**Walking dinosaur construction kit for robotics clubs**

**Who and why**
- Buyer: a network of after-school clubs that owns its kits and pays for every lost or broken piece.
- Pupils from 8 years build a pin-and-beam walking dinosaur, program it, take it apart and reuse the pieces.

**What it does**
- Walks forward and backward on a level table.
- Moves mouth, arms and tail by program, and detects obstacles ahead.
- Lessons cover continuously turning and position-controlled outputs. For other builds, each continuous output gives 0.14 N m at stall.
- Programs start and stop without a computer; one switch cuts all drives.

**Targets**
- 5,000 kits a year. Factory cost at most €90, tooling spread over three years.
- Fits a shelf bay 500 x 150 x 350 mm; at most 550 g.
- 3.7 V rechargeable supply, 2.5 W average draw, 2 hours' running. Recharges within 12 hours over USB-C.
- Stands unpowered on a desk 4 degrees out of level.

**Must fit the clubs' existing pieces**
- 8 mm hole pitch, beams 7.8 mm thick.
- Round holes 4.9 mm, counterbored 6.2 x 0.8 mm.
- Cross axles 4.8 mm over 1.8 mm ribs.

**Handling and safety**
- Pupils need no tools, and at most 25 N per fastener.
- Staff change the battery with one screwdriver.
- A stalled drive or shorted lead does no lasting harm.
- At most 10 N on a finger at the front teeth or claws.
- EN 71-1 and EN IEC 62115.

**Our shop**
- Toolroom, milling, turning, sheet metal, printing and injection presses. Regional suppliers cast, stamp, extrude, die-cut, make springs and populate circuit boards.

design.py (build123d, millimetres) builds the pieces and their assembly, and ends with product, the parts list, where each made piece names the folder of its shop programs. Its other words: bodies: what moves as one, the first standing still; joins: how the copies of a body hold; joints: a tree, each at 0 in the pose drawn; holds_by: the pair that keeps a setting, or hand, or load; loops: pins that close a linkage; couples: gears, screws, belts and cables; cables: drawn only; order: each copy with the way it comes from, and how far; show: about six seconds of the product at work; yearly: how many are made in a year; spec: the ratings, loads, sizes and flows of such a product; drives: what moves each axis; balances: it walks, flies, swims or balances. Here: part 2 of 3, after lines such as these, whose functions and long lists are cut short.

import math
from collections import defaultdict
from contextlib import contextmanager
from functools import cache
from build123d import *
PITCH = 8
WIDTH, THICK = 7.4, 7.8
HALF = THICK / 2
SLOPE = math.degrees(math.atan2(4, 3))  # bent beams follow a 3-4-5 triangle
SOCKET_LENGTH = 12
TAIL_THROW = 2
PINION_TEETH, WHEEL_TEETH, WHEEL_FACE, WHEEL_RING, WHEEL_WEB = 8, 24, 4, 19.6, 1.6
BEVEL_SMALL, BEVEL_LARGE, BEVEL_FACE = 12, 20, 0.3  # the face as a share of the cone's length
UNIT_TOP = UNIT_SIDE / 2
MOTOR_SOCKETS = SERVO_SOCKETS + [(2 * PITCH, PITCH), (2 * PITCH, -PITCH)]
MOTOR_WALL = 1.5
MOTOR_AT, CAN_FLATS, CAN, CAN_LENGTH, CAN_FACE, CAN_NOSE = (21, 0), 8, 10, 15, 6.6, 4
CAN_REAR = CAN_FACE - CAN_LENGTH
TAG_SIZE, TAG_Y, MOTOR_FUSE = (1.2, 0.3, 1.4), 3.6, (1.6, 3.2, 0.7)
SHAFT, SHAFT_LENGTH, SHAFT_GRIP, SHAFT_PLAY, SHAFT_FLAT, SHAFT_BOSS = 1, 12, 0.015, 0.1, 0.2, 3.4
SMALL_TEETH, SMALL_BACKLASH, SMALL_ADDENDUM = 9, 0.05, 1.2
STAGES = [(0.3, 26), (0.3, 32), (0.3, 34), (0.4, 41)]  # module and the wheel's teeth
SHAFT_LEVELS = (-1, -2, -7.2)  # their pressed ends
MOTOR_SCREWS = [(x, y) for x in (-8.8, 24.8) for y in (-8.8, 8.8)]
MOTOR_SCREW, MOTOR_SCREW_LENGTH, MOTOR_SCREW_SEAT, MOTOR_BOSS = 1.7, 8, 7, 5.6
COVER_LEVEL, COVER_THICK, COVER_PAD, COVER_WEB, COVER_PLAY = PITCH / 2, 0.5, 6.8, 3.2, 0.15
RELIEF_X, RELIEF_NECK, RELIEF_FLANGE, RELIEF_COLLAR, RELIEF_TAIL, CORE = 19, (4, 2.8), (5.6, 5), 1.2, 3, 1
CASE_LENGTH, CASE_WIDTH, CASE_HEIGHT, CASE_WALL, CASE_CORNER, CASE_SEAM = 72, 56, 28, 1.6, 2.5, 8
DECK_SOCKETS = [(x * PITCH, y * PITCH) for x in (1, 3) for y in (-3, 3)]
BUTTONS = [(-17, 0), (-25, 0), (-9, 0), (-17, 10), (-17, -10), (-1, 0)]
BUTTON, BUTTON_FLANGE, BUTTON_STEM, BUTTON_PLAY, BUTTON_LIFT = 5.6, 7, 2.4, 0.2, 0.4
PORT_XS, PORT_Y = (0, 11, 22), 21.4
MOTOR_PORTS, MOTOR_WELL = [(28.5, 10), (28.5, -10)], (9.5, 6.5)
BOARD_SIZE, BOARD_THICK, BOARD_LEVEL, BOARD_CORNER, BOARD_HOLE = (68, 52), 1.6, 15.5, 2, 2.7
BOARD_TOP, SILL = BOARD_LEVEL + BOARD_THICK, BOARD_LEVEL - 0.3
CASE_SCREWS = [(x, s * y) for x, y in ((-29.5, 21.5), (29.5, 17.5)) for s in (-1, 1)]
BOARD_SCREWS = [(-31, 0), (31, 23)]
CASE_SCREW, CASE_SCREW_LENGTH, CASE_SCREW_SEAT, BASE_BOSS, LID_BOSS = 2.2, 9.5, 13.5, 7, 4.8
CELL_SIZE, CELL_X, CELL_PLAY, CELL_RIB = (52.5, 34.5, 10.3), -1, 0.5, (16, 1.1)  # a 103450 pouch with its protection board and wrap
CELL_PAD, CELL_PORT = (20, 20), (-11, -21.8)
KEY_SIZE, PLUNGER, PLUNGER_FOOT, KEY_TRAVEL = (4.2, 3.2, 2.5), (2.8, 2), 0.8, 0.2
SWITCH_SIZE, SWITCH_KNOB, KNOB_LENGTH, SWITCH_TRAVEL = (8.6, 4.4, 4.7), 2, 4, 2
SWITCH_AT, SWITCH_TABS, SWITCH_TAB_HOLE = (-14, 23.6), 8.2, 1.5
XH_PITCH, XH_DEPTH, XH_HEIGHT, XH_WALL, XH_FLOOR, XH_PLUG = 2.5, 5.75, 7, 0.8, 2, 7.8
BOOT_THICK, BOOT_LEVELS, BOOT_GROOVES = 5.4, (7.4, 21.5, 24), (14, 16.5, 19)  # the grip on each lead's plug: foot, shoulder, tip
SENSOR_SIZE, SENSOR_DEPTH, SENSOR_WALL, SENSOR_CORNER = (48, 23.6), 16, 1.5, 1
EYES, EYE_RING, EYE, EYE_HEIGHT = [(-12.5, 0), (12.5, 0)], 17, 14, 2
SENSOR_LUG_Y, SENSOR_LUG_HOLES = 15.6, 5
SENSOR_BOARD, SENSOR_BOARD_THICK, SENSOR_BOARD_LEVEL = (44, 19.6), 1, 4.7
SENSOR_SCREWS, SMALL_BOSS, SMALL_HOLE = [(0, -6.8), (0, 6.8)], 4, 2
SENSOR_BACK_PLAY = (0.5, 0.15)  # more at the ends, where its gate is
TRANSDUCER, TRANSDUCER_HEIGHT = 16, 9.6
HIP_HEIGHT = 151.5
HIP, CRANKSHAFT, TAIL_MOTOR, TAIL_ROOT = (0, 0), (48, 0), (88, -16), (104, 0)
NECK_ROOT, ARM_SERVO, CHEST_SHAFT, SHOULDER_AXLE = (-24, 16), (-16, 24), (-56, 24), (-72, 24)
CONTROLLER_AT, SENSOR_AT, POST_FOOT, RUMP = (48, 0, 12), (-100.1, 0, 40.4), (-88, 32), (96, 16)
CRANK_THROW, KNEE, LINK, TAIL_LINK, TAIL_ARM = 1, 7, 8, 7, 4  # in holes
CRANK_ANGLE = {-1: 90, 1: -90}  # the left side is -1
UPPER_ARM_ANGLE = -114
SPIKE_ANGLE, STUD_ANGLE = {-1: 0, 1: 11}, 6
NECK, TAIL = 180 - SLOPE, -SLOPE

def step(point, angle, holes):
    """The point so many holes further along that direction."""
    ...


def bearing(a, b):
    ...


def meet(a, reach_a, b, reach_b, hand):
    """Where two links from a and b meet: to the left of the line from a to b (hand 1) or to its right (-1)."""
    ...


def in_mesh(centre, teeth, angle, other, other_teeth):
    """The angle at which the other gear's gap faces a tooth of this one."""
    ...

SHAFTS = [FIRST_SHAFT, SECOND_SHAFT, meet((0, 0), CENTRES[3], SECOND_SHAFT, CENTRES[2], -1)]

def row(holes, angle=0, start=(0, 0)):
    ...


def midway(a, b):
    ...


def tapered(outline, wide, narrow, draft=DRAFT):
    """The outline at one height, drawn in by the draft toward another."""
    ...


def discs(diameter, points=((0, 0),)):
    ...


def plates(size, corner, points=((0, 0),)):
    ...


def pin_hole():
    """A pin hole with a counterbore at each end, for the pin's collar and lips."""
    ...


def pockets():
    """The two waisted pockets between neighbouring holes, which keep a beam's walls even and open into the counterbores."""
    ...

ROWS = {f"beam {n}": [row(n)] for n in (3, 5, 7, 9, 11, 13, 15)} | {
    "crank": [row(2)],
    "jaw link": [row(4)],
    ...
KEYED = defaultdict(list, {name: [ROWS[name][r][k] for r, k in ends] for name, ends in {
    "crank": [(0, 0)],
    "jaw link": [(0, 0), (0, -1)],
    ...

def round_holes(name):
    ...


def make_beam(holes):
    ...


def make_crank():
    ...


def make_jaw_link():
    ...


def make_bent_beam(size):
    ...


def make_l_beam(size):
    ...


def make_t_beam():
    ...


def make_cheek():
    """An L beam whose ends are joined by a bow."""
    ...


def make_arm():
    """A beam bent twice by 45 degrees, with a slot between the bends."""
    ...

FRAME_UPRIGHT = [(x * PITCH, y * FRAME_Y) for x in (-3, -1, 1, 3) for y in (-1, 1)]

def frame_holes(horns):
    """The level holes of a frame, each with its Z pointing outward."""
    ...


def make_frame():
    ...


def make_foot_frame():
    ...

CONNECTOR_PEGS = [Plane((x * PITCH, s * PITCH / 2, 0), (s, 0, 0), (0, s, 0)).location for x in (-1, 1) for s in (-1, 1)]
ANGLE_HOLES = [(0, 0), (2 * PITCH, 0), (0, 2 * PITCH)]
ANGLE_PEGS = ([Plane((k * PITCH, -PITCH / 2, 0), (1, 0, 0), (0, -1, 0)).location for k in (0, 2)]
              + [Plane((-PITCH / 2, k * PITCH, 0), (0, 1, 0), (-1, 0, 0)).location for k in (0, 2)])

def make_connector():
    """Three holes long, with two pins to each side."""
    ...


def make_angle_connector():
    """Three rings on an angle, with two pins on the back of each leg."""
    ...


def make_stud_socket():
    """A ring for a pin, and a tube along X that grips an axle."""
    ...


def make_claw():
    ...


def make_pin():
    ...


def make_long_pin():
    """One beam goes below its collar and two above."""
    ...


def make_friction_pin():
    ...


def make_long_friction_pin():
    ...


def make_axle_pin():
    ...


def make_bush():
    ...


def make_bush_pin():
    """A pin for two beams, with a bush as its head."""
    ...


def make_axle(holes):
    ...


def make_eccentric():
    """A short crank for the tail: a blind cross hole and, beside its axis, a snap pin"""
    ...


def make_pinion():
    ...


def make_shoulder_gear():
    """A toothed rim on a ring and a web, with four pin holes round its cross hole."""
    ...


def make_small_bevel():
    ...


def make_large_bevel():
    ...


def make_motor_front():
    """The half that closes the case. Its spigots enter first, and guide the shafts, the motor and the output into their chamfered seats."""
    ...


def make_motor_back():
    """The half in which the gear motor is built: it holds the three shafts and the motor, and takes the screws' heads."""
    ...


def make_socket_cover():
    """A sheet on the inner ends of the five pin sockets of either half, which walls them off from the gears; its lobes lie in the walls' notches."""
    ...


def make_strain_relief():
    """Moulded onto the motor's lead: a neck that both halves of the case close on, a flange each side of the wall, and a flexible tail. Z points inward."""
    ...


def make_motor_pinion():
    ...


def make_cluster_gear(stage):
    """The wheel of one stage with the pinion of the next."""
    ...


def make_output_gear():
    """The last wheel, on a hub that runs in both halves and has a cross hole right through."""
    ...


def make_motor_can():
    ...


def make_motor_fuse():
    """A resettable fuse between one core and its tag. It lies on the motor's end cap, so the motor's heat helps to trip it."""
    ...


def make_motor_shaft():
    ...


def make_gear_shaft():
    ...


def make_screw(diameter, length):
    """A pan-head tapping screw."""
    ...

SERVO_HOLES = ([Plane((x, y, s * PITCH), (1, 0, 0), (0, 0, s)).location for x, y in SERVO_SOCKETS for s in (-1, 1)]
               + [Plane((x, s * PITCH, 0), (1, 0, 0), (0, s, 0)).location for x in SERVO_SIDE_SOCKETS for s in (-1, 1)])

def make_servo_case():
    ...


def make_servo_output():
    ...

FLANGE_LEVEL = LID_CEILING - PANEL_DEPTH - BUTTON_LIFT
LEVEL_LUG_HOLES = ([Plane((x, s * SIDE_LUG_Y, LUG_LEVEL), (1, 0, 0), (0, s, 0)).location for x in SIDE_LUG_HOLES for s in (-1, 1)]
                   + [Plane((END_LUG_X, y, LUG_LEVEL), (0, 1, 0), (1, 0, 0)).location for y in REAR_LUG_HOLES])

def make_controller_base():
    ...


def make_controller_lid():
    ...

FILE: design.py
def make_button():
    """A cap with a flange under the panel and a stem that stands on its key."""
    with BuildPart() as button:
        add(tapered(discs(BUTTON), FLANGE_LEVEL, CASE_HEIGHT))
        fillet(button.edges().group_by(Axis.Z)[-1], 0.5)
        add(tapered(discs(BUTTON_FLANGE), FLANGE_LEVEL, FLANGE_LEVEL - 1))
        add(tapered(discs(BUTTON_STEM), FLANGE_LEVEL - 1, BOARD_TOP + KEY_SIZE[2]))
    return button.part


def make_controller_board():
    with BuildPart() as board:
        with BuildSketch():
            RectangleRounded(*BOARD_SIZE, BOARD_CORNER)
            with Locations(CASE_SCREWS):
                Circle(BOARD_HOLE / 2, mode=Mode.SUBTRACT)
            with Locations(BOARD_SCREWS):
                Circle(SMALL_HOLE / 2, mode=Mode.SUBTRACT)
            with Locations(SWITCH_AT), GridLocations(SWITCH_TABS, 0, 2, 1):
                Circle(SWITCH_TAB_HOLE / 2, mode=Mode.SUBTRACT)
        extrude(amount=BOARD_THICK)
    return board.part


def make_key():
    with BuildPart() as key:
        extrude(plates(KEY_SIZE[:2], 0.2), amount=KEY_SIZE[2] - 0.7)
        extrude(Plane.XY.offset(PLUNGER_FOOT - KEY_TRAVEL) * plates([size + 0.1 for size in PLUNGER], 0.5), amount=KEY_SIZE[2], mode=Mode.SUBTRACT)
    return key.part


def make_key_plunger():
    with BuildPart() as plunger:
        extrude(Plane.XY.offset(PLUNGER_FOOT) * plates(PLUNGER, 0.5), amount=KEY_SIZE[2] - PLUNGER_FOOT)
    return plunger.part


def knob_bar(width, play=0):
    """The power switch's knob, from the middle of its body outward."""
    with BuildPart() as part:
        with Locations((0, -play, SWITCH_SIZE[2] / 2)):
            Box(width + 2 * play, SWITCH_SIZE[1] / 2 + KNOB_LENGTH, SWITCH_KNOB + 2 * play, align=(Align.CENTER, Align.MIN, Align.CENTER))
    return part.part


def make_switch():
    with BuildPart() as switch:
        Box(*SWITCH_SIZE, align=(Align.CENTER, Align.CENTER, Align.MIN))
        add(knob_bar(SWITCH_KNOB + SWITCH_TRAVEL, 0.03), mode=Mode.SUBTRACT)
    return switch.part


def make_switch_knob():
    return knob_bar(SWITCH_KNOB)


def xh_length(ways):
    return (ways - 1) * XH_PITCH + 4.9


def xh_outline(ways, play):
    """The plan of an XH plug, with the rib that keys it."""
    with BuildSketch() as plan:
        Rectangle(xh_length(ways) - 2 * XH_WALL + 2 * play, XH_DEPTH - 2 * XH_WALL + 2 * play)
        with Locations((0, XH_WALL - XH_DEPTH / 2)):
            Rectangle(XH_PITCH + 2 * play, XH_WALL + 2 * play)
    return plan.sketch


def make_port(ways):
    with BuildPart() as port:
        Box(xh_length(ways), XH_DEPTH, XH_HEIGHT, align=(Align.CENTER, Align.CENTER, Align.MIN))
        extrude(Plane.XY.offset(XH_FLOOR) * xh_outline(ways, 0.05), amount=XH_HEIGHT, mode=Mode.SUBTRACT)
        with BuildSketch(Plane.XY.offset(XH_FLOOR)):
            with GridLocations(XH_PITCH, 0, ways, 1):
                Circle(0.4)
        extrude(amount=4)
    return port.part


def make_bare_plug(ways):
    with BuildPart() as plug:
        extrude(Plane.XY.offset(XH_FLOOR) * xh_outline(ways, 0), amount=XH_PLUG)
        with BuildSketch(Plane.XY.offset(XH_FLOOR)):
            with GridLocations(XH_PITCH, 0, ways, 1):
                Circle(0.38)
        extrude(amount=4.5, mode=Mode.SUBTRACT)
    return plug.part


def make_plug(ways):
    """The plug of a lead, with a grooved grip moulded over housing and cores. The grip stands 13 above the lid, and takes the pull."""
    foot, shoulder, tip = BOOT_LEVELS
    with BuildPart() as plug:
        add(make_bare_plug(ways))
        extrude(Plane.XY.offset(foot) * plates((xh_length(ways), BOOT_THICK), 1), amount=shoulder - foot)
        add(tapered(plates((ways * CORE + 2.4, CORE + 2.4), 1), shoulder, tip, 10))
        with Locations([(0, s * BOOT_THICK / 2, z) for s in (-1, 1) for z in BOOT_GROOVES]):
            Cylinder(0.5, xh_length(ways), rotation=(0, 90, 0), mode=Mode.SUBTRACT)
    return plug.part


def make_cell():
    with BuildPart() as cell:
        Box(*CELL_SIZE, align=(Align.CENTER, Align.CENTER, Align.MIN))
        fillet(cell.edges().filter_by(Axis.X), 2)
    return cell.part


def make_cell_pad():
    """Foam 5 thick, as the board squeezes it onto the cell: by 28 per cent."""
    with BuildPart() as pad:
        extrude(plates(CELL_PAD, 1), amount=BOARD_LEVEL - CASE_WALL - CELL_SIZE[2])
    return pad.part


# Sensor

SENSOR_CEILING = SENSOR_DEPTH - SENSOR_WALL
SENSOR_LUG = row(SENSOR_LUG_HOLES, 0, (-(SENSOR_LUG_HOLES - 1) * PITCH / 2, SENSOR_LUG_Y))


def sensor_outline(inset=0):
    return plates([size - 2 * inset for size in SENSOR_SIZE], max(SENSOR_CORNER - inset, 0.5))


def sensor_room():
    return tapered(sensor_outline(SENSOR_WALL), 0, SENSOR_CEILING)


def make_sensor_case():
    with BuildPart() as case:
        add(tapered(sensor_outline(), 0, SENSOR_DEPTH))
        with BuildSketch(mode=Mode.PRIVATE) as lug:
            with Locations(midway(SENSOR_LUG[0], SENSOR_LUG[-1])):
                SlotCenterToCenter(math.dist(SENSOR_LUG[0], SENSOR_LUG[-1]), WIDTH)
                with Locations((0, -PITCH / 4 - 0.5)):
                    Rectangle(math.dist(SENSOR_LUG[0], SENSOR_LUG[-1]) + WIDTH, PITCH / 2 + 1)
        add(tapered(lug.sketch, 0, THICK))
        add(tapered(discs(EYE_RING, EYES), SENSOR_DEPTH, SENSOR_DEPTH + EYE_HEIGHT))
        add(sensor_room(), mode=Mode.SUBTRACT)
        add(tapered(discs(EYE, EYES), SENSOR_DEPTH + EYE_HEIGHT, SENSOR_CEILING), mode=Mode.SUBTRACT)
        with Locations([(*hole, HALF) for hole in SENSOR_LUG]):
            add(pin_hole(), mode=Mode.SUBTRACT)
        with Locations([Pos(0, 0, HALF) * midway(a, b) for a, b in zip(SENSOR_LUG, SENSOR_LUG[1:])]):
            add(pockets(), mode=Mode.SUBTRACT)
        add(tapered(discs(SMALL_BOSS, SENSOR_SCREWS), SENSOR_CEILING, SENSOR_BOARD_LEVEL))
        add(tapered(discs(0.82 * MOTOR_SCREW, SENSOR_SCREWS), SENSOR_BOARD_LEVEL, SENSOR_CEILING - 2), mode=Mode.SUBTRACT)
    return case.part


def make_sensor_back():
    """A plate inside the case's rim, with a window for the socket; its two bosses clamp the board."""
    with BuildPart() as back:
        add(tapered(plates([size - 2 * (SENSOR_WALL + play) for size, play in zip(SENSOR_SIZE, SENSOR_BACK_PLAY)], 0.5), 0, SENSOR_WALL))
        add(tapered(discs(MOTOR_BOSS - 0.2, SENSOR_SCREWS), SENSOR_WALL, SENSOR_BOARD_LEVEL - SENSOR_BOARD_THICK))
        add(tapered(discs(2.2 * MOTOR_SCREW, SENSOR_SCREWS), 0, SENSOR_WALL), mode=Mode.SUBTRACT)
        add(tapered(discs(MOTOR_SCREW + 0.3, SENSOR_SCREWS), SENSOR_WALL, SENSOR_BOARD_LEVEL), mode=Mode.SUBTRACT)
        add(tapered(plates((xh_length(3) + 0.8, XH_DEPTH + 0.8), 0.3), 0, SENSOR_WALL), mode=Mode.SUBTRACT)
    return back.part


def make_sensor_board():
    with BuildPart() as board:
        with BuildSketch():
            RectangleRounded(*SENSOR_BOARD, 1)
            with Locations(SENSOR_SCREWS):
                Circle(SMALL_HOLE / 2, mode=Mode.SUBTRACT)
        extrude(amount=SENSOR_BOARD_THICK)
    return board.part


def make_transducer():
    with BuildPart() as can:
        extrude(discs(TRANSDUCER), amount=TRANSDUCER_HEIGHT)
        extrude(Plane.XY.offset(TRANSDUCER_HEIGHT) * discs(TRANSDUCER - 3), amount=-0.6, mode=Mode.SUBTRACT)
    return can.part


# The kit: what each shape is made of, and where it can be joined

COLOURS = {"White": "#f3f1ed", "Red": "#c8232c", "Yellow": "#f2ca20", "Black": "#2b2b2d", "Grey": "#a4a8ab", "Dark": "#63676a", "Blue": "#1f4fb8", "Tan": "#d4b985"}
ACETAL, NYLON = "acetal (POM)", "PA6"
AXLES = (2, 3, 5, 7, 9, 11)
MATERIALS = defaultdict(lambda: "ABS", {shape: ACETAL for shape in (
    "pin", "long pin", "friction pin", "long friction pin", "axle pin", "bush pin", "connector", "angle connector", "eccentric", "pinion", "small bevel",
    "output gear", *(f"axle {n}" for n in AXLES))} | {shape: NYLON for shape in (
    "shoulder gear", "large bevel", "motor pinion", "first cluster gear", "second cluster gear", "third cluster gear")})


def on_axis(*heights):
    return [(0, 0, z * PITCH) for z in heights]


# the middles of round holes, cross holes, snap pegs and axle ribs, each in its own shape
ROUND = {name: round_holes(name) for name in ROWS} | {
    "frame": FRAME_UPRIGHT + [h.position for h in frame_holes(False)],
    "foot frame": FRAME_UPRIGHT + [h.position for h in frame_holes(True)],
    "connector": row(3, 0, (-PITCH, 0)),
    "angle connector": ANGLE_HOLES,
    "stud socket": on_axis(0),
    "motor front": [(*p, PITCH) for p in MOTOR_SOCKETS],
    "motor back": [(*p, -PITCH) for p in MOTOR_SOCKETS],
    "Servo case": [h.position for h in SERVO_HOLES],
    "controller base": [(*p, PITCH / 2) for p in DECK_SOCKETS] + [h.position for h in LEVEL_LUG_HOLES],
    "sensor case": [(*p, HALF) for p in SENSOR_LUG],
}
CROSS = KEYED | {shape: on_axis(0) for shape in ("bush", "claw", "pinion", "shoulder gear", "eccentric", "output gear", "Servo output")} | {
    "stud socket": [(PITCH, 0)], "small bevel": on_axis(1), "large bevel": on_axis(1)}
PEGS = {**dict.fromkeys(("pin", "friction pin"), on_axis(-0.5, 0.5)), **dict.fromkeys(("long pin", "long friction pin"), on_axis(-0.5, 0.5, 1.5)),
        "axle pin": on_axis(0.5), "bush pin": on_axis(0.5, 1.5),
        "eccentric": [(TAIL_THROW, 0, PITCH)],
        "connector": [(p * Pos(0, 0, PITCH / 2)).position for p in CONNECTOR_PEGS],
        "angle connector": [(p * Pos(0, 0, PITCH / 2)).position for p in ANGLE_PEGS]}
RIBS = {"axle pin": on_axis(-0.5)} | {f"axle {n}": on_axis(*(k - (n - 1) / 2 for k in range(n))) for n in AXLES}


def shape_of(piece):
    colour, _, shape = piece.partition(" ")
    return shape if colour in COLOURS else piece


# The building instructions. Each call of put() sets one copy in its place and is one step of the order.

PLACES, BODIES, JOINS, STEPS = defaultdict(list), defaultdict(list, trunk=[]), [], [[]]
LEFT, RIGHT, FRONT, BACK, ABOVE, BELOW = (0, -1, 0), (0, 1, 0), (-1, 0, 0), (1, 0, 0), (0, 0, 1), (0, 0, -1)
SIDES = {1: "right", -1: "left"}
CLEAR = 150


def coming(way):
    """A direction, or a list of straight moves from the piece's place outward."""
    return {} if way is None else {"path": way} if isinstance(way, list) else {"from": list(way), "travel": CLEAR}


def put(piece, place, way=None, body="trunk"):
    PLACES[piece].append(place)
    copy = f"{piece}-{len(PLACES[piece])}"
    BODIES[body].append(copy)
    STEPS[-1].append({"put": [copy], **coming(way)})
    return copy


def with_last():
    """The last two copies are one bought unit and go in together."""
    copy = STEPS[-1].pop()["put"]
    STEPS[-1][-1]["put"] += copy


@contextmanager
def group(name, way=None):
    """What is put inside is built aside and then comes in as one."""
    STEPS.append([])
    yield
    steps = STEPS.pop()
    STEPS[-1] += [{"group": name, "steps": steps}, {"put": [f"@{name}"], **coming(way)}]


def side(point, layer, angle=0, flip=False):
    """A place with Z across the body, toward the left (or flipped, the right); X lies at that angle."""
    return Pos(point[0], layer * PITCH, point[1]) * Rot(90, 0, 0) * Rot(0, 0, angle) * Rot(180 * flip, 0, 0)


def edge(point, layer, angle=0):
    """A place with Y across the body; X lies at that angle."""
    return Pos(point[0], layer * PITCH, point[1]) * Rot(0, -angle, 0)


def lengthwise(point, layer, toward=1):
    """A place with Z along the body and X upward."""
    return Plane((point[0], layer * PITCH, point[1]), ABOVE, (toward, 0, 0)).location


def heading(angle):
    return (math.cos(math.radians(angle)), 0, math.sin(math.radians(angle)))


def out(s):
    return (0, s, 0)


def pin(piece, point, layer, toward, way=None, body="trunk", angle=0):
    """A pin across the body, with its collar at that layer and its long end (on an axle pin, its round end) toward that side."""
    return put(piece, side(point, layer, angle, toward > 0), way or out(toward), body)


def gear_motor(name, point, angle, output_angle, output_body, way):
    """One gear motor, closed at the factory; gives its gears from the output to the rotor, each with its body and axis."""
    case = side(point, 0, angle)
    centres = [(0, 0), *reversed(SHAFTS), MOTOR_AT]
    turns = [output_angle - angle]
    for k, (_, teeth) in enumerate(reversed(STAGES)):
        turns.append(in_mesh(centres[k], teeth, turns[k], centres[k + 1], SMALL_TEETH))
    places = [case * Location((*centre, 0), turn) for centre, turn in zip(centres, turns)]
    bodies = [output_body, *(f"{name} {which} gear" for which in ("third", "second", "first")), f"{name} rotor"]
    with group(name, way):
        back = put("Red motor back", case)
        JOINS.append([put("Red socket cover", case * Pos(0, 0, -COVER_LEVEL), LEFT), back, "weld"])
        for centre, start in zip(SHAFTS, SHAFT_LEVELS):
            JOINS.append([put("Gear shaft", case * Pos(*centre, start), LEFT), back, "press"])
        with group(f"{name} with pinion", LEFT):
            can = put("Motor can", case * Pos(*MOTOR_AT))
            shaft = put("Motor shaft", places[4], None, bodies[4])
            with_last()
            pinion = put("White motor pinion", places[4], LEFT, bodies[4])
            JOINS.extend([[pinion, shaft, "press"], [put("Motor fuse", case * MOTOR_FUSE_PLACE, RIGHT), can, "solder"]])
        put("Strain relief", case * RELIEF_PLACE, LEFT)
        gears = [put("Red output gear", places[0], LEFT, output_body)]
        gears += [put(f"White {which} cluster gear", places[k], LEFT, bodies[k]) for k, which in enumerate(("third", "second", "first"), 1)]
        with group(f"{name} front", LEFT):
            front = put("Red motor front", case)
            JOINS.append([put("Red socket cover", case * Pos(0, 0, COVER_LEVEL - COVER_THICK), RIGHT), front, "weld"])
        for at in MOTOR_SCREWS:
            put("Small screw", case * Pos(*at, -MOTOR_SCREW_SEAT) * Rot(180, 0, 0), RIGHT)
    return {"by": [can, shaft], "train": list(zip([*gears, pinion], bodies, places)), "case": case}


def servo(case, output, body, way):
    unit = [put("Servo case", case, way), put("Servo output", output, None, body)]
    with_last()
    return unit


def leg(s):
    """A leg with its foot, built round its hip beam."""
    body, outward, inward = f"{SIDES[s]} leg", out(s), out(-s)
    thigh = bearing(HIP, KNEE_PIN[s])
    shin, foot = thigh - SLOPE, thigh - 2 * SLOPE
    down = lambda holes: step(HIP, thigh, holes)
    hock = down(13)
    ankle = step(hock, shin, 6)
    sole = lambda holes: step(ankle, foot, holes)
    with group(body, outward):
        put("Black bent beam 4x6", side(hock, 4 * s, thigh + 180), None, body)
        for holes in (1, 2):
            pin("Blue long pin", step(hock, shin, holes), 4.5 * s, -s, outward, body)
        put("White bent beam 3x7", side(ankle, 5 * s, shin + 180), outward, body)
        put("White bent beam 3x7", side(ankle, 3 * s, shin + 180), inward, body)
        pin("Blue axle pin", down(8), 4.5 * s, s, None, body, thigh)
        pin("Blue long pin", down(9), 4.5 * s, -s, outward, body)
        pin("Black friction pin", down(12), 4.5 * s, s, None, body)
        put("White beam 13", side(HIP, 5 * s, thigh), outward, body)
        put("Grey connector", edge(down(4), 4 * s, thigh), inward, body)
        for holes in (3, 5):
            put("Red bush pin", edge(down(holes), 4 * s, thigh) * Pos(0, 0, PITCH / 2) * Rot(180, 0, 0), heading(thigh + 90), body)
        pin("Blue long pin", HIP, 4.5 * s, -s, None, body)
        put("White beam 13", side(step(HIP, 180, 1), 4 * s), inward)
        put("Red beam 11", side(HIP, 3 * s, thigh), inward, body)
        put("Yellow beam 9", edge(step(down(2), thigh - 90, 1), 4 * s, thigh), heading(thigh - 90), body)
        put("Grey foot frame", edge(ankle, 4 * s, foot), heading(foot + 90), body)
        for t in (s, -s):
            pin("Blue long pin", ankle, 4 * s + 2.5 * t, -t, out(t), body)
            put("Red axle 2", side(sole(2), 4 * s + 1.5 * t, foot), out(t), body)
        pin("Black friction pin", sole(5), 1.5 * s, -s, None, body)
        put("Red beam 11", side(sole(-1), s, foot), inward, body)
        pin("Red bush pin", sole(-5), 5.5 * s, s, [[0, -2 * PITCH * s, 0], [-CLEAR * v for v in heading(foot)]], body)
        put("White beam 13", side(sole(-8), 7 * s, foot), outward, body)


def tail():
    """The tail from its right side to its left; TAIL_HINGE is the second hole of its long beams."""
    along = lambda holes: step(TAIL_ROOT, TAIL, holes)
    bend = along(11)

    def stud(point, layer):
        place = side(point, layer, STUD_ANGLE)
        put("Red stud socket", place, LEFT, "tail")
        put("Red axle 2", place * Pos(SOCKET_LENGTH, 0) * Plane.YZ.location, heading(STUD_ANGLE), "tail")

    def pins(s, way):
        pin("Black friction pin", along(5), 1.5 * s, s, way, "tail")
        pin("Blue axle pin", along(8), 1.5 * s, s, way, "tail", TAIL)
        pin("Black friction pin", along(10), 1.5 * s, s, way, "tail")

    with group("tail", LEFT):
        put("Yellow beam 9", side(along(2), 2, TAIL), None, "tail")
        pins(1, LEFT)
        stud(along(5), 1)
        put("Yellow bent beam 4x4", side(bend, 1), LEFT, "tail")
        for point in (along(9), step(bend, 0, 1), step(bend, 0, 2)):
            pin("Black long friction pin", point, 0.5, -1, LEFT, "tail")
        stud(along(9), 0)
        put("Yellow beam 11", side(bend, 0), LEFT, "tail")
        put("Yellow bent beam 4x4", side(bend, -1), LEFT, "tail")
        with group("left tail beam", LEFT):
            put("Yellow beam 9", side(along(2), -2, TAIL), None, "tail")
            pins(-1, RIGHT)
            place = side(along(5), -1, STUD_ANGLE)
            put("Red stud socket", place, RIGHT, "tail")
            put("Red axle 2", place * Pos(SOCKET_LENGTH, 0) * Plane.YZ.location, heading(STUD_ANGLE), "tail")


def head():
    """The skull from its middle beam outward, with the servo and the jaw; gives the servo's two parts."""
    at = lambda forward, up=0: step(step(NAPE, 180, forward), 90, up)
    snout, brow = at(10), at(5, 2)
    line = bearing(snout, brow)
    snout = step(snout, line, 0.05 / PITCH)  # the skull beams' holes are 0.15 short, which the pins' play takes up
    crown = step(snout, line + SLOPE / 2, 3)
    with group("head", LEFT):
        put("Red beam 11", side(at(1), 0, 180))
        for piece, forward in (("Blue long pin", 1), ("Black long friction pin", 2), ("Black long friction pin", 6)):
            pin(piece, at(forward), -0.5, 1, LEFT)
        put("Black axle 3", side(at(8), 0), LEFT)
        put("Black axle 5", side(snout, 0, line + SLOPE / 2), LEFT)
        for s in SIDES:
            put("Yellow bent beam 4x4", side(NAPE, s, 180), out(s))
            put("Dark L beam 2x4", side(at(5), s, 180, True), out(s))
            put("Black bent beam 4x6", side(crown, s, line - SLOPE / 2, True), out(s))
            pin("Black friction pin", at(5, 1), 1.5 * s, s)
            pin("Grey pin", step(brow, line, -0.05 / PITCH), 1.5 * s, s)
        put("Red L beam 3x5", side(at(5, -3), 2, 90, True), RIGHT)
        for up in (-1, -3):
            pin("Grey pin", at(5, up), 1.5, -1)
        unit = servo(side(JAW_PIVOT, 0), side(JAW_PIVOT, 0), "jaw", LEFT)
        for up in (-1, -3):
            pin("Grey pin", at(5, up), -1.5, -1)
        put("Red L beam 3x5", side(at(5, -3), -2, 90, True), LEFT)
        for s in SIDES:
            with group(f"{SIDES[s]} lip", out(s)):
                put("White beam 5", side(at(7), 2 * s, 180))
                pin("Black axle pin", at(11), 1.5 * s, s, out(-s))
                put("Black bush", side(at(11), s), out(-s))
            put("White L beam 2x4", side(at(7, 2), 2 * s, 0, True), out(s))
            pin("Blue long pin", at(7), 2.5 * s, -s, out(s))
            pin("Grey long pin", at(5), 2.5 * s, -s, out(s))
            put("Black axle 2", side(at(4, 2), 2.5 * s), out(s))
            put("White cheek", side(at(4), 3 * s, 180, True), out(s))
        put("Grey axle 7", side(JAW_PIVOT, 0), LEFT, "jaw")
        put("White jaw link", side(JAW_PIVOT, 3, 180), RIGHT, "jaw")
        with group("jaw", LEFT):
            put("White L beam 2x4", side(at(12, -2), 0), None, "jaw")
            pin("Blue long pin", at(11, -2), -0.5, 1, LEFT, "jaw")
            put("Grey axle 5", side(at(9, -2), 0), LEFT, "jaw")
            for s in SIDES:
                put("White beam 3", side(at(11, -2), s), out(s), "jaw")
                pin("Black friction pin", at(10, -2), 1.5 * s, s, None, "jaw")
                put("White L beam 2x4", side(at(10, -2), 2 * s), out(s), "jaw")
                pin("Blue axle pin", at(8, -2), 2.5 * s, -s, out(s), "jaw")
                pin("Blue axle pin", at(7, -2), 2.5 * s, s, None, "jaw")
        put("White jaw link", side(JAW_PIVOT, -3, 180), LEFT, "jaw")
    return unit


def spine(s):
    """One red beam from the arm servo up to the neck, with its two spikes."""
    foot, top = step(ARM_SERVO, 90, 3), step(NAPE, NECK, -3)
    line = bearing(foot, top)
    along = lambda holes: step(foot, line, holes + (math.dist(foot, top) / PITCH - 9) / 2)
    pin("Grey pin", foot, 1.5 * s, s)
    with group(f"{SIDES[s]} spine", out(s)):
        put("Red beam 11", side(along(-1), 2 * s, line))
        pin("Blue axle pin", top, 1.5 * s, s, out(-s), angle=NECK)
        for holes in (3, 7):
            pin("Black friction pin", along(holes), 1.5 * s, -s)
            put("Yellow beam 3", side(along(holes), s, SPIKE_ANGLE[s]), out(-s))


def controller():
    """Closed at the factory. The lid lies face down while the buttons go in and the board is screwed over them; then the cell's lead
    is plugged in, and the lid is turned over onto the base."""
    case = Pos(*CONTROLLER_AT)
    with group("controller", ABOVE):
        base = put("Red controller base", case)
        cell = put("Cell", case * Pos(CELL_X, 0, CASE_WALL), ABOVE)
        JOINS.append([put("Cell pad", case * Pos(CELL_X, 0, CASE_WALL + CELL_SIZE[2]), ABOVE), cell, "glue"])
        with group("controller lid", [[0, 0, CASE_HEIGHT]]):
            put("Red controller lid", case)
            for k, at in enumerate(BUTTONS, 1):
                put("Red button", case * Pos(*at), BELOW, f"button {k}")
            with group("controller board", BELOW):
                board = put("Controller board", case * Pos(0, 0, BOARD_LEVEL))
                for k, at in enumerate(BUTTONS, 1):
                    JOINS.append([put("Key", case * Pos(*at, BOARD_TOP), ABOVE), board, "solder"])
                    put("Key plunger", case * Pos(*at, BOARD_TOP), None, f"button {k}")
                    with_last()
                JOINS.append([put("Switch", case * Pos(*SWITCH_AT, BOARD_TOP), ABOVE), board, "solder"])
                put("Switch knob", case * Pos(*SWITCH_AT, BOARD_TOP) * Pos(SWITCH_TRAVEL / 2, 0), None, "power switch")
                with_last()
                for piece, places in (("Port 3", PORT_PLACES), ("Port 2", MOTOR_PLACES)):
                    JOINS.extend([put(piece, case * Pos(0, 0, BOARD_TOP) * place, ABOVE), board, "solder"] for place in places)
                port = put("Port 3", case * CELL_PLACE, BELOW)
                JOINS.append([port, board, "solder"])
            for at in BOARD_SCREWS:
                put("Small screw", case * Pos(*at, BOARD_LEVEL) * Rot(180, 0, 0), BELOW)
            JOINS.append([put("Cell plug", case * CELL_PLACE, BELOW), port, "press"])
        for at in CASE_SCREWS:
            put("Case screw", case * Pos(*at, CASE_SCREW_SEAT) * Rot(180, 0, 0), BELOW)
    return base


def sensor():
    with group("sensor", FRONT):
        put("Red sensor case", SENSOR_PLACE)
        with group("sensor board", BACK):
            board = put("Sensor board", SENSOR_PLACE * Pos(0, 0, SENSOR_BOARD_LEVEL) * Rot(0, 180, 0))
            for eye in EYES:
                JOINS.append([put("Transducer", SENSOR_PLACE * Pos(*eye, SENSOR_BOARD_LEVEL), FRONT), board, "solder"])
            port = put("Port 3", SENSOR_PORT, BACK)
            JOINS.append([port, board, "solder"])
        put("Red sensor back", SENSOR_PLACE, BACK)
        for at in SENSOR_SCREWS:
            put("Small screw", SENSOR_PLACE * Pos(*at, SENSOR_WALL) * Rot(180, 0, 0), BACK)
        JOINS.append([put("Plug 3", SENSOR_PORT, BACK), port, "press"])


CRANK_PIN = {s: step(CRANKSHAFT, CRANK_ANGLE[s], CRANK_THROW) for s in SIDES}
KNEE_PIN = {s: meet(HIP, KNEE * PITCH, CRANK_PIN[s], LINK * PITCH, -1) for s in SIDES}
TAIL_HINGE = step(TAIL_ROOT, TAIL, 3)
TAIL_PIN = step(TAIL_HINGE, TAIL, TAIL_ARM)  # the tail swings 3 degrees up and 14 down, and clears the floor as the trunk rocks
ECCENTRIC_PIN = meet(TAIL_MOTOR, TAIL_THROW, TAIL_PIN, TAIL_LINK * PITCH, 1)
ECCENTRIC_ANGLE = bearing(TAIL_MOTOR, ECCENTRIC_PIN)
NAPE = step(NECK_ROOT, NECK, 14)
JAW_PIVOT = step(step(NAPE, 180, 5), -90, 2)
CHEST_ANGLE = in_mesh(SHOULDER_AXLE, WHEEL_TEETH, UPPER_ARM_ANGLE, CHEST_SHAFT, PINION_TEETH)
SERVO_TURN = Rot(0, 0, (CHEST_ANGLE * BEVEL_SMALL + 180) / BEVEL_LARGE)
PORT_PLACES = [Location((x, s * PORT_Y, 0), 90 + 90 * s) for s in SIDES for x in PORT_XS]
MOTOR_PLACES = [Pos(*at) for at in MOTOR_PORTS]
CELL_PLACE = Pos(*CELL_PORT, BOARD_LEVEL) * Rot(0, 180, 0)
MOTOR_FUSE_PLACE = Pos(MOTOR_AT[0], TAG_Y - TAG_SIZE[1] / 2, CAN_REAR)
RELIEF_PLACE = Plane((RELIEF_X, -UNIT_TOP, 0), (1, 0, 0), (0, 1, 0)).location
SENSOR_PLACE = Plane(SENSOR_AT, LEFT, FRONT).location
SENSOR_PORT = SENSOR_PLACE * Pos(0, 0, SENSOR_BOARD_LEVEL - SENSOR_BOARD_THICK) * Rot(0, 180, 0)
rail = lambda holes: step(HIP, 0, holes)  # places on the line of the hip beams


def motor_pins(s):
    for point in (step(CRANKSHAFT, 90, 1), step(CRANKSHAFT, -90, 1), rail(10)):
        pin("Black friction pin", point, 1.5 * s, -1)


# The right side of the trunk
put("Grey beam 7", side(rail(7), 2))
put("Grey connector", edge(rail(8), 3), RIGHT)
pin("Black long friction pin", rail(12), 2.5, -1, RIGHT)
put("Yellow bent beam 4x4", side(TAIL_ROOT, 3, 180), RIGHT)
pin("Blue axle pin", rail(10), 3.5, 1)
pin("Black friction pin", rail(11), 3.5, 1)
leg(1)
pin("Blue long pin", rail(5), 3.5, -1)
put("Grey beam 3", side(rail(4), 3), LEFT)
pin("Black friction pin", rail(4), 2.5, -1)
put("Grey T beam", side(CRANKSHAFT, 2, 180), LEFT)
motor_pins(1)

# The two motors and the tail
LEG_DRIVE = gear_motor("leg motor", CRANKSHAFT, 0, 0, "crankshaft", LEFT)
TAIL_DRIVE = gear_motor("tail motor", TAIL_MOTOR, 90, ECCENTRIC_ANGLE, "tail crank", LEFT)
pin("Blue axle pin", TAIL_HINGE, 2.5, -1, angle=TAIL)
tail()
put("Black axle 3", side(TAIL_MOTOR, 0.8, ECCENTRIC_ANGLE), RIGHT, "tail crank")
put("Black eccentric", side(TAIL_MOTOR, 2, ECCENTRIC_ANGLE, True), RIGHT, "tail crank")
pin("Grey pin", TAIL_PIN, 2.5, 1, None, "tail")
put("Red beam 9", side(TAIL_PIN, 3, bearing(TAIL_PIN, ECCENTRIC_PIN)), RIGHT, "tail link")

# The left side of the trunk
motor_pins(-1)
put("Grey T beam", side(CRANKSHAFT, -2, 180), LEFT)
put("Grey beam 7", side(rail(7), -2), LEFT)
pin("Black friction pin", rail(4), -2.5, -1)
put("Grey beam 3", side(rail(4), -3), LEFT)
put("Grey connector", edge(rail(8), -3), LEFT)
pin("Black long friction pin", rail(12), -2.5, 1, LEFT)
pin("Blue axle pin", TAIL_HINGE, -2.5, 1, LEFT, angle=TAIL)
put("Yellow bent beam 4x4", side(TAIL_ROOT, -3, 180), LEFT)
pin("Blue long pin", rail(5), -3.5, 1, LEFT)
pin("Blue axle pin", rail(10), -3.5, -1)
pin("Black friction pin", rail(11), -3.5, -1)
leg(-1)

# Crankshaft, cranks and links
put("Black axle 11", side(CRANKSHAFT, 0), LEFT, "crankshaft")
for s in SIDES:
    put("Black crank", side(CRANKSHAFT, 5 * s, CRANK_ANGLE[s]), out(s), "crankshaft")
    pin("Blue pin", CRANK_PIN[s], 5.5 * s, s, None, "crankshaft")
    pin("Blue pin", KNEE_PIN[s], 5.5 * s, s, None, f"{SIDES[s]} leg")
    put("Yellow beam 9", side(CRANK_PIN[s], 6 * s, bearing(CRANK_PIN[s], KNEE_PIN[s])), out(s), f"{SIDES[s]} link")

# The deck, and on it the back frame
for s in SIDES:
    for holes in (7, 9):
        put("Blue long pin", edge(step(rail(holes), 90, 0.5), 3 * s), ABOVE)
    put("Red beam 15", edge(step(rail(-4), 90, 1), 3 * s), ABOVE)
    for holes in (-4, 0):
        put("Black friction pin", edge(step(rail(holes), 90, 1.5), 3 * s), ABOVE)
with group("back frame", ABOVE):
    put("Grey frame", edge(step(NECK_ROOT, 0, 1), 0) * Rot(0, 0, 90))
    for s in SIDES:
        for holes in (0, 2):
            pin("Blue long pin", step(NECK_ROOT, 0, holes), 3.5 * s, -s, out(s))
        put("Grey beam 3", side(NECK_ROOT, 2 * s), [[0, -(PITCH + 1) * s, 0], [0, 0, CLEAR]])

# The chest: a servo turns the shoulder axle through two bevels and two pairs of spur gears
APEX = Plane((CHEST_SHAFT[0], 0, CHEST_SHAFT[1]), RIGHT, BACK).location * SERVO_TURN
with group("chest", ABOVE):
    put("Grey frame", edge(CHEST_SHAFT, 0))
    for s in SIDES:
        put("Black friction pin", lengthwise(step(ARM_SERVO, 180, 1.5), s), BACK)
    ARM_DRIVE = servo(lengthwise(ARM_SERVO, 0), APEX * Pos(0, 0, ARM_SERVO[0] - CHEST_SHAFT[0]), "arm servo output", BACK)
put("Red bush pin", lengthwise(step(NECK_ROOT, 180, 1.5), 0), FRONT)
put("Grey axle 5", APEX * Pos(0, 0, 3 * PITCH), FRONT, "arm servo output")
put("Red bush", APEX * Pos(0, 0, 2 * PITCH), [[-2 * PITCH - 1, 0, 0], [0, 0, CLEAR]], "arm servo output")
LARGE_BEVEL = put("Black large bevel", APEX, [[-PITCH - 1, 0, 0], [0, 0, CLEAR]], "arm servo output")
SMALL_BEVEL = put("Tan small bevel", side(CHEST_SHAFT, 0, CHEST_ANGLE, True), [[-6, 0, 0], [0, 0, CLEAR]], "chest shaft")
put("Grey axle 9", side(CHEST_SHAFT, 0, CHEST_ANGLE), LEFT, "chest shaft")
put("Black axle 11", side(SHOULDER_AXLE, 0, UPPER_ARM_ANGLE), LEFT, "arms")
for s in SIDES:
    pin("Black friction pin", step(CHEST_SHAFT, 0, 2), 2.5 * s, s)
    put("Red beam 5", side(SHOULDER_AXLE, 3 * s), out(s))  # it carries both axles right beside their gears, and holds them in mesh
    put("Dark pinion", side(CHEST_SHAFT, 4 * s, CHEST_ANGLE), out(s), "chest shaft")
    put("Dark shoulder gear", side(SHOULDER_AXLE, 4 * s, UPPER_ARM_ANGLE), out(s), "arms")
    arm = side(SHOULDER_AXLE, 5 * s, UPPER_ARM_ANGLE, True)
    wrist = arm * Pos(*KEYED["arm"][1])
    with group(f"{SIDES[s]} arm", out(s)):
        put("Red arm", arm, None, "arms")
        put("Grey axle 3", wrist, LEFT, "arms")
        for t in SIDES:
            put("Red claw", wrist * Pos(0, 0, t * PITCH), out(t), "arms")

# Two posts carry the sensor
for s in SIDES:
    put("Grey angle connector", side(step(POST_FOOT, 0, 1), 2 * s), ABOVE)
    put("White beam 5", lengthwise(POST_FOOT, 2 * s), FRONT)
    put("Black friction pin", lengthwise(step(step(POST_FOOT, 90, 3), 180, 0.5), 2 * s), FRONT)
BAR = step(step(POST_FOOT, 90, 3), 180, 1)
put("Yellow beam 5", lengthwise(BAR, -2) * Rot(0, 0, -90), FRONT)
for piece, layer in (("Black friction pin", -1), ("Blue pin", 0), ("Black friction pin", 1)):
    put(piece, lengthwise(step(BAR, 180, 0.5), layer), FRONT)
sensor()

# The controller, with the red guard behind it
with group("back", ABOVE):
    controller()
    for s in SIDES:
        put("Black long friction pin", lengthwise(step(RUMP, 180, 0.5), s), BACK)
    put("Red beam 5", lengthwise(RUMP, -2) * Rot(0, 0, -90), BACK)
    for s in SIDES:
        put("Black friction pin", lengthwise(step(RUMP, 0, 0.5), 2 * s), BACK)
        put("Red L beam 3x5", Plane((RUMP[0] + PITCH, s * PITCH, RUMP[1]), BELOW, (s, 0, 0)).location, BACK)

# Spine, head and neck
spine(1)
JAW_DRIVE = head()
spine(-1)
pin("Grey pin", step(ARM_SERVO, 90, 1), -1.5, -1)

for s in SIDES:
    put("Grey connector", edge(step(NAPE, NECK, -1), 2 * s, NECK), out(s))
    put("White beam 13", side(step(NECK_ROOT, NECK, 2), 3 * s, NECK), out(s))
    pin("Black friction pin", step(NECK_ROOT, NECK, 2), 3.5 * s, s)
    pin("Blue axle pin", step(NECK_ROOT, NECK, 3), 3.5 * s, -s, out(s), angle=NECK)
    put("Yellow bent beam 4x4", side(NECK_ROOT, 4 * s), out(s))

# The plugs of the five leads
for ways, places in ((3, PORT_PLACES[:3]), (2, MOTOR_PLACES)):
    for k, place in enumerate(places):
        JOINS.append([put(f"Plug {ways}", Pos(*CONTROLLER_AT) * Pos(0, 0, BOARD_TOP) * place, ABOVE), f"Port {ways}-{k + 1 + (ways == 3)}", "press"])


def middles(table):
    return [(f"{piece}-{k + 1}", tuple((place * Pos(*point)).position)) for piece, places in PLACES.items() for k, place in enumerate(places)
            for point in table.get(shape_of(piece), ())]


def seated(males, females, kind, within):
    """A join wherever a peg lies in a round hole, or an axle in a cross hole."""
    holes = middles(females)
    return [[a, b, kind] for a, p in middles(males) for b, q in holes if math.dist(p, q) < within]


def copies(piece, shape):
    return [Pos(0, 0, HIP_HEIGHT) * place * shape for place in PLACES[piece]]


def world(point, y=0):
    return [point[0], y, point[1] + HIP_HEIGHT]


if __name__ == "__main__":
    assembly = Compound(children=[
        *copies("Grey angle connector", make_angle_connector()),  # Grey angle connector
        *copies("Red arm", make_arm()),  # Red arm
        *copies("Black axle 2", make_axle(2)),  # Black axle 2
        *copies("Red axle 2", make_axle(2)),  # Red axle 2
        *copies("Black axle 3", make_axle(3)),  # Black axle 3
        *copies("Grey axle 3", make_axle(3)),  # Grey axle 3
        *copies("Black axle 5", make_axle(5)),  # Black axle 5
        *copies("Grey axle 5", make_axle(5)),  # Grey axle 5
        *copies("Grey axle 7", make_axle(7)),  # Grey axle 7
        *copies("Grey axle 9", make_axle(9)),  # Grey axle 9
        *copies("Black axle 11", make_axle(11)),  # Black axle 11
        *copies("Black axle pin", make_axle_pin()),  # Black axle pin
        *copies("Blue axle pin", make_axle_pin()),  # Blue axle pin
        *copies("Grey beam 3", make_beam(3)),  # Grey beam 3
        *copies("White beam 3", make_beam(3)),  # White beam 3
        *copies("Yellow beam 3", make_beam(3)),  # Yellow beam 3
        *copies("Red beam 5", make_beam(5)),  # Red beam 5
        *copies("White beam 5", make_beam(5)),  # White beam 5
        *copies("Yellow beam 5", make_beam(5)),  # Yellow beam 5
        *copies("Grey beam 7", make_beam(7)),  # Grey beam 7
        *copies("Red beam 9", make_beam(9)),  # Red beam 9
        *copies("Yellow beam 9", make_beam(9)),  # Yellow beam 9
        *copies("Red beam 11", make_beam(11)),  # Red beam 11
        *copies("Yellow beam 11", make_beam(11)),  # Yellow beam 11
        *copies("White beam 13", make_beam(13)),  # White beam 13
        *copies("Red beam 15", make_beam(15)),  # Red beam 15
        *copies("White bent beam 3x7", make_bent_beam("3x7")),  # White bent beam 3x7
        *copies("Yellow bent beam 4x4", make_bent_beam("4x4")),  # Yellow bent beam 4x4
        *copies("Black bent beam 4x6", make_bent_beam("4x6")),  # Black bent beam 4x6
        *copies("Black bush", make_bush()),  # Black bush
        *copies("Red bush", make_bush()),  # Red bush
        *copies("Red bush pin", make_bush_pin()),  # Red bush pin
        *copies("Red button", make_button()),  # Red button
        *copies("Case screw", make_screw(CASE_SCREW, CASE_SCREW_LENGTH)),  # Case screw
        *copies("Cell", make_cell()),  # Cell
        *copies("Cell pad", make_cell_pad()),  # Cell pad
        *copies("Cell plug", make_bare_plug(3)),  # Cell plug
        *copies("White cheek", make_cheek()),  # White cheek
        *copies("Red claw", make_claw()),  # Red claw
        *copies("Grey connector", make_connector()),  # Grey connector
        *copies("Red controller base", make_controller_base()),  # Red controller base
        *copies("Controller board", make_controller_board()),  # Controller board
        *copies("Red controller lid", make_controller_lid()),  # Red controller lid
        *copies("Black crank", make_crank()),  # Black crank
        *copies("Black eccentric", make_eccentric()),  # Black eccentric
        *copies("White first cluster gear", make_cluster_gear(0)),  # White first cluster gear
        *copies("Grey foot frame", make_foot_frame()),  # Grey foot frame
        *copies("Grey frame", make_frame()),  # Grey frame
        *copies("Black friction pin", make_friction_pin()),  # Black friction pin
        *copies("Gear shaft", make_gear_shaft()),  # Gear shaft
        *copies("White jaw link", make_jaw_link()),  # White jaw link
        *copies("Key", make_key()),  # Key
        *copies("Key plunger", make_key_plunger()),  # Key plunger
        *copies("Dark L beam 2x4", make_l_beam("2x4")),  # Dark L beam 2x4
        *copies("White L beam 2x4", make_l_beam("2x4")),  # White L beam 2x4
        *copies("Red L beam 3x5", make_l_beam("3x5")),  # Red L beam 3x5
        *copies("Black large bevel", make_large_bevel()),  # Black large bevel
        *copies("Black long friction pin", make_long_friction_pin()),  # Black long friction pin
        *copies("Blue long pin", make_long_pin()),  # Blue long pin
        *copies("Grey long pin", make_long_pin()),  # Grey long pin
        *copies("Red motor back", make_motor_back()),  # Red motor back
        *copies("Motor can", make_motor_can()),  # Motor can
        *copies("Red motor front", make_motor_front()),  # Red motor front
        *copies("Motor fuse", make_motor_fuse()),  # Motor fuse
        *copies("White motor pinion", make_motor_pinion()),  # White motor pinion
        *copies("Motor shaft", make_motor_shaft()),  # Motor shaft
        *copies("Red output gear", make_output_gear()),  # Red output gear
        *copies("Blue pin", make_pin()),  # Blue pin
        *copies("Grey pin", make_pin()),  # Grey pin
        *copies("Dark pinion", make_pinion()),  # Dark pinion
        *copies("Plug 2", make_plug(2)),  # Plug 2
        *copies("Plug 3", make_plug(3)),  # Plug 3
        *copies("Port 2", make_port(2)),  # Port 2
        *copies("Port 3", make_port(3)),  # Port 3
        *copies("White second cluster gear", make_cluster_gear(1)),  # White second cluster gear
        *copies("Red sensor back", make_sensor_back()),  # Red sensor back
        *copies("Sensor board", make_sensor_board()),  # Sensor board
        *copies("Red sensor case", make_sensor_case()),  # Red sensor case
        *copies("Servo case", make_servo_case()),  # Servo case
        *copies("Servo output", make_servo_output()),  # Servo output
        *copies("Dark shoulder gear", make_shoulder_gear()),  # Dark shoulder gear
        *copies("Tan small bevel", make_small_bevel()),  # Tan small bevel
        *copies("Small screw", make_screw(MOTOR_SCREW, MOTOR_SCREW_LENGTH)),  # Small screw
        *copies("Red socket cover", make_socket_cover()),  # Red socket cover
        *copies("Strain relief", make_strain_relief()),  # Strain relief
        *copies("Red stud socket", make_stud_socket()),  # Red stud socket
        *copies("Switch", make_switch()),  # Switch
        *copies("Switch knob", make_switch_knob()),  # Switch knob
        *copies("Grey T beam", make_t_beam()),  # Grey T beam
        *copies("White third cluster gear", make_cluster_gear(2)),  # White third cluster gear
        *copies("Transducer", make_transducer()),  # Transducer
    ])


def hinge(name, on, moves, point, y=0, axis=RIGHT, **more):
    return {"name": name, "type": "hinge", "on": on, "moves": moves, "at": world(point, y), "axis": list(axis), **more}


def lead(cores, *points, start, end, across=BACK, pitch=CORE + 0.05, tails=None):
    """The cores of a lead on the trunk, side by side from its plug to its unit. pitch: how far apart they leave the plug;
    tails: the points and directions by which each core goes on alone."""
    points = [Vector(point) for point in points]
    ways = [Vector(start), *((b - a).normalized() for a, b in zip(points, points[2:])), Vector(end)]
    across, spreads = Vector(across), []
    for way in ways:
        across = (across - way * across.dot(way)).normalized()
        spreads.append(across * (CORE + 0.05))
    spreads[0] = Vector(BACK) * pitch
    runs = [[(point + spread * (k - (cores - 1) / 2), way) for point, way, spread in zip(points, ways, spreads)] for k in range(cores)]
    for tail in tails or ():
        min(runs, key=lambda run: (len(run), (run[-1][0] - tail[0][0]).length)).extend(tail)
    return [{"d": CORE, "finish": "black rubber", "through": [["trunk", list(point + Vector(0, 0, HIP_HEIGHT)), list(way)] for point, way in run]} for run in runs]


def plug_top(place):
    return tuple((Pos(*CONTROLLER_AT) * place * Pos(0, 0, BOARD_TOP + BOOT_LEVELS[-1])).position)


def motor_lead(place, drive, *points):
    """From a motor port through the strain relief, down beside the motor and under it: one core to its tag, the other to its fuse."""
    placed = lambda point: (drive["case"] * Pos(*point)).position
    turned = lambda way: placed(way) - placed((0, 0, 0))
    tails = [[(placed(point), turned(way)) for point, way in tail] for tail in MOTOR_TAILS]
    outside = placed((RELIEF_X, -UNIT_TOP - RELIEF_COLLAR - RELIEF_TAIL, 0))
    return lead(2, plug_top(place), *points, outside, start=ABOVE, end=turned(RIGHT), tails=tails)


MOTOR_TAILS = [[((RELIEF_X + s * (CORE + 0.05) / 2, RELIEF_COLLAR + MOTOR_WALL - UNIT_TOP, 0), RIGHT), ((MOTOR_AT[0] + s * 0.6, -6.7, -4.8), BELOW), *rest] for s, rest in (
    (-1, [((MOTOR_AT[0] - 0.4, -TAG_Y - TAG_SIZE[1] / 2, CAN_REAR - 1.2), RIGHT)]),
    (1, [((MOTOR_AT[0] + 1.3, -TAG_Y, CAN_REAR - 1.2), RIGHT), ((MOTOR_AT[0] + 0.3, TAG_Y - TAG_SIZE[1] / 2 - MOTOR_FUSE[1], CAN_REAR - 0.6), RIGHT)]))]
# 80 long, so that lid and base can lie side by side while it is plugged in
CELL_ROUTE = [(*CELL_PORT, BOARD_LEVEL - XH_FLOOR - XH_PLUG), (-5.5, -22, 2.6), (0, -22, 7), (5, -21, 12.6), (14, -12, 13.2), (22, 1, 13.2), (28, 3, 12.6), (30.6, 3, 9.8),
              (CELL_X + CELL_SIZE[0] / 2, 3, 7)]
MOTOR = "brushed DC motor M20, 3.7 V, 12000 rpm, 1.4 mN m at stall, 0.7 A, with built-in varistor"
SERVO = "servo 40 x 24 x 24 with potentiometer and overload clutch, 360 degrees of travel, 3.3 to 6 V, 0.15 N m and 0.7 A at slip on 5 V"
BOUGHT = {
    "Motor can": {"bought": MOTOR, "material": "steel", "finish": "zinc steel", "grams": 4.7},
    "Motor shaft": {"bought": MOTOR, "material": "steel", "finish": "steel", "grams": 0.1},
    "Servo case": {"bought": SERVO, "material": "ABS", "finish": COLOURS["Grey"] + " plastic", "grams": 20},
    "Servo output": {"bought": SERVO, "material": ACETAL, "finish": COLOURS["Dark"] + " plastic", "grams": 1},
    "Motor fuse": {"bought": "resettable PTC fuse 1206L035, holds 0.35 A, 0.3 ohm", "finish": "black plastic", "grams": 0.02},
    "Strain relief": {"bought": "two-core motor lead with moulded-on strain relief, 40 N", "material": "PVC", "finish": "black plastic", "grams": 0.2},
    "Gear shaft": {"bought": f"ISO2338 {SHAFT}x{SHAFT_LENGTH}"},
    "Small screw": {"bought": f"TAPPING {MOTOR_SCREW}x{MOTOR_SCREW_LENGTH}"},
    "Case screw": {"bought": f"TAPPING {CASE_SCREW}x{CASE_SCREW_LENGTH}"},
    "Cell": {"bought": "lithium polymer battery 103450, 3.7 V 2 Ah, 4 A, with protection circuit, thermistor and 80 mm lead", "finish": "aluminium", "grams": 38},
    "Cell pad": {"bought": "self-adhesive foam pad 20 x 20, cut from 5 mm sheet", "material": "foam", "finish": "black rubber", "grams": 0.2},
    **{name: {"bought": "tactile switch PTS810", "finish": "black plastic", "grams": 0.02} for name in ("Key", "Key plunger")},
    **{name: {"bought": "slide switch OS102011MA1QN1, with detent", "finish": "black plastic", "grams": 0.2} for name in ("Switch", "Switch knob")},
    **{f"Port {n}": {"bought": f"JST XH socket B{n}B-XH-A, 3 A", "material": NYLON, "finish": "white plastic", "grams": 0.3} for n in (2, 3)},
    **{f"Plug {n}": {"bought": f"lead with JST XH plug XHP-{n} in a moulded-on grip, 3 A", "material": "PVC", "finish": "black plastic", "grams": 1} for n in (2, 3)},
    "Cell plug": {"bought": "JST XH plug XHP-3 with crimp contacts, 3 A", "material": NYLON, "finish": "white plastic", "grams": 0.3},
    "Transducer": {"bought": "ultrasonic transducer 40 kHz, 16 x 9.6", "material": "aluminium", "finish": "#3a1012 paint", "grams": 2},
}
BOARDS = {name: {"folder": name.lower().replace(" ", "_"), "material": "FR4", "finish": "green plastic"} for name in ("Controller board", "Sensor board")}
PLASTICS = {name: {"folder": shape_of(name).lower().replace(" ", "_"), "material": MATERIALS[shape_of(name)], "finish": COLOURS[name.split()[0]] + " plastic"}
            for name in PLACES if name not in BOUGHT | BOARDS}
TRAINS = [(drive["train"], joint) for drive, joint in ((LEG_DRIVE, "stride"), (TAIL_DRIVE, "wag"))]
MOTOR_RATING = {"rated": 0.05, "peak": 0.14, "speed": 300}  # 177 to 1 at 65 per cent efficiency, less the seventh that bridge, shunt and fuse take

product = {
    "name": "Walking dinosaur robot from a school construction kit",
    "yearly": 5000,
    "pieces": PLASTICS | BOARDS | BOUGHT,
    "bodies": dict(BODIES),
    # A snap at a pivot only keeps the link on its pin. A press on a cross axle holds along it, while the cross carries the torque.
    # Friction pins snap and also grip, which keeps spikes and studs from turning; plugs are held by their contacts and a small latch
    "joins": JOINS + seated(PEGS, ROUND, "snap", 0.3) + seated(RIBS, CROSS, "press", 2),
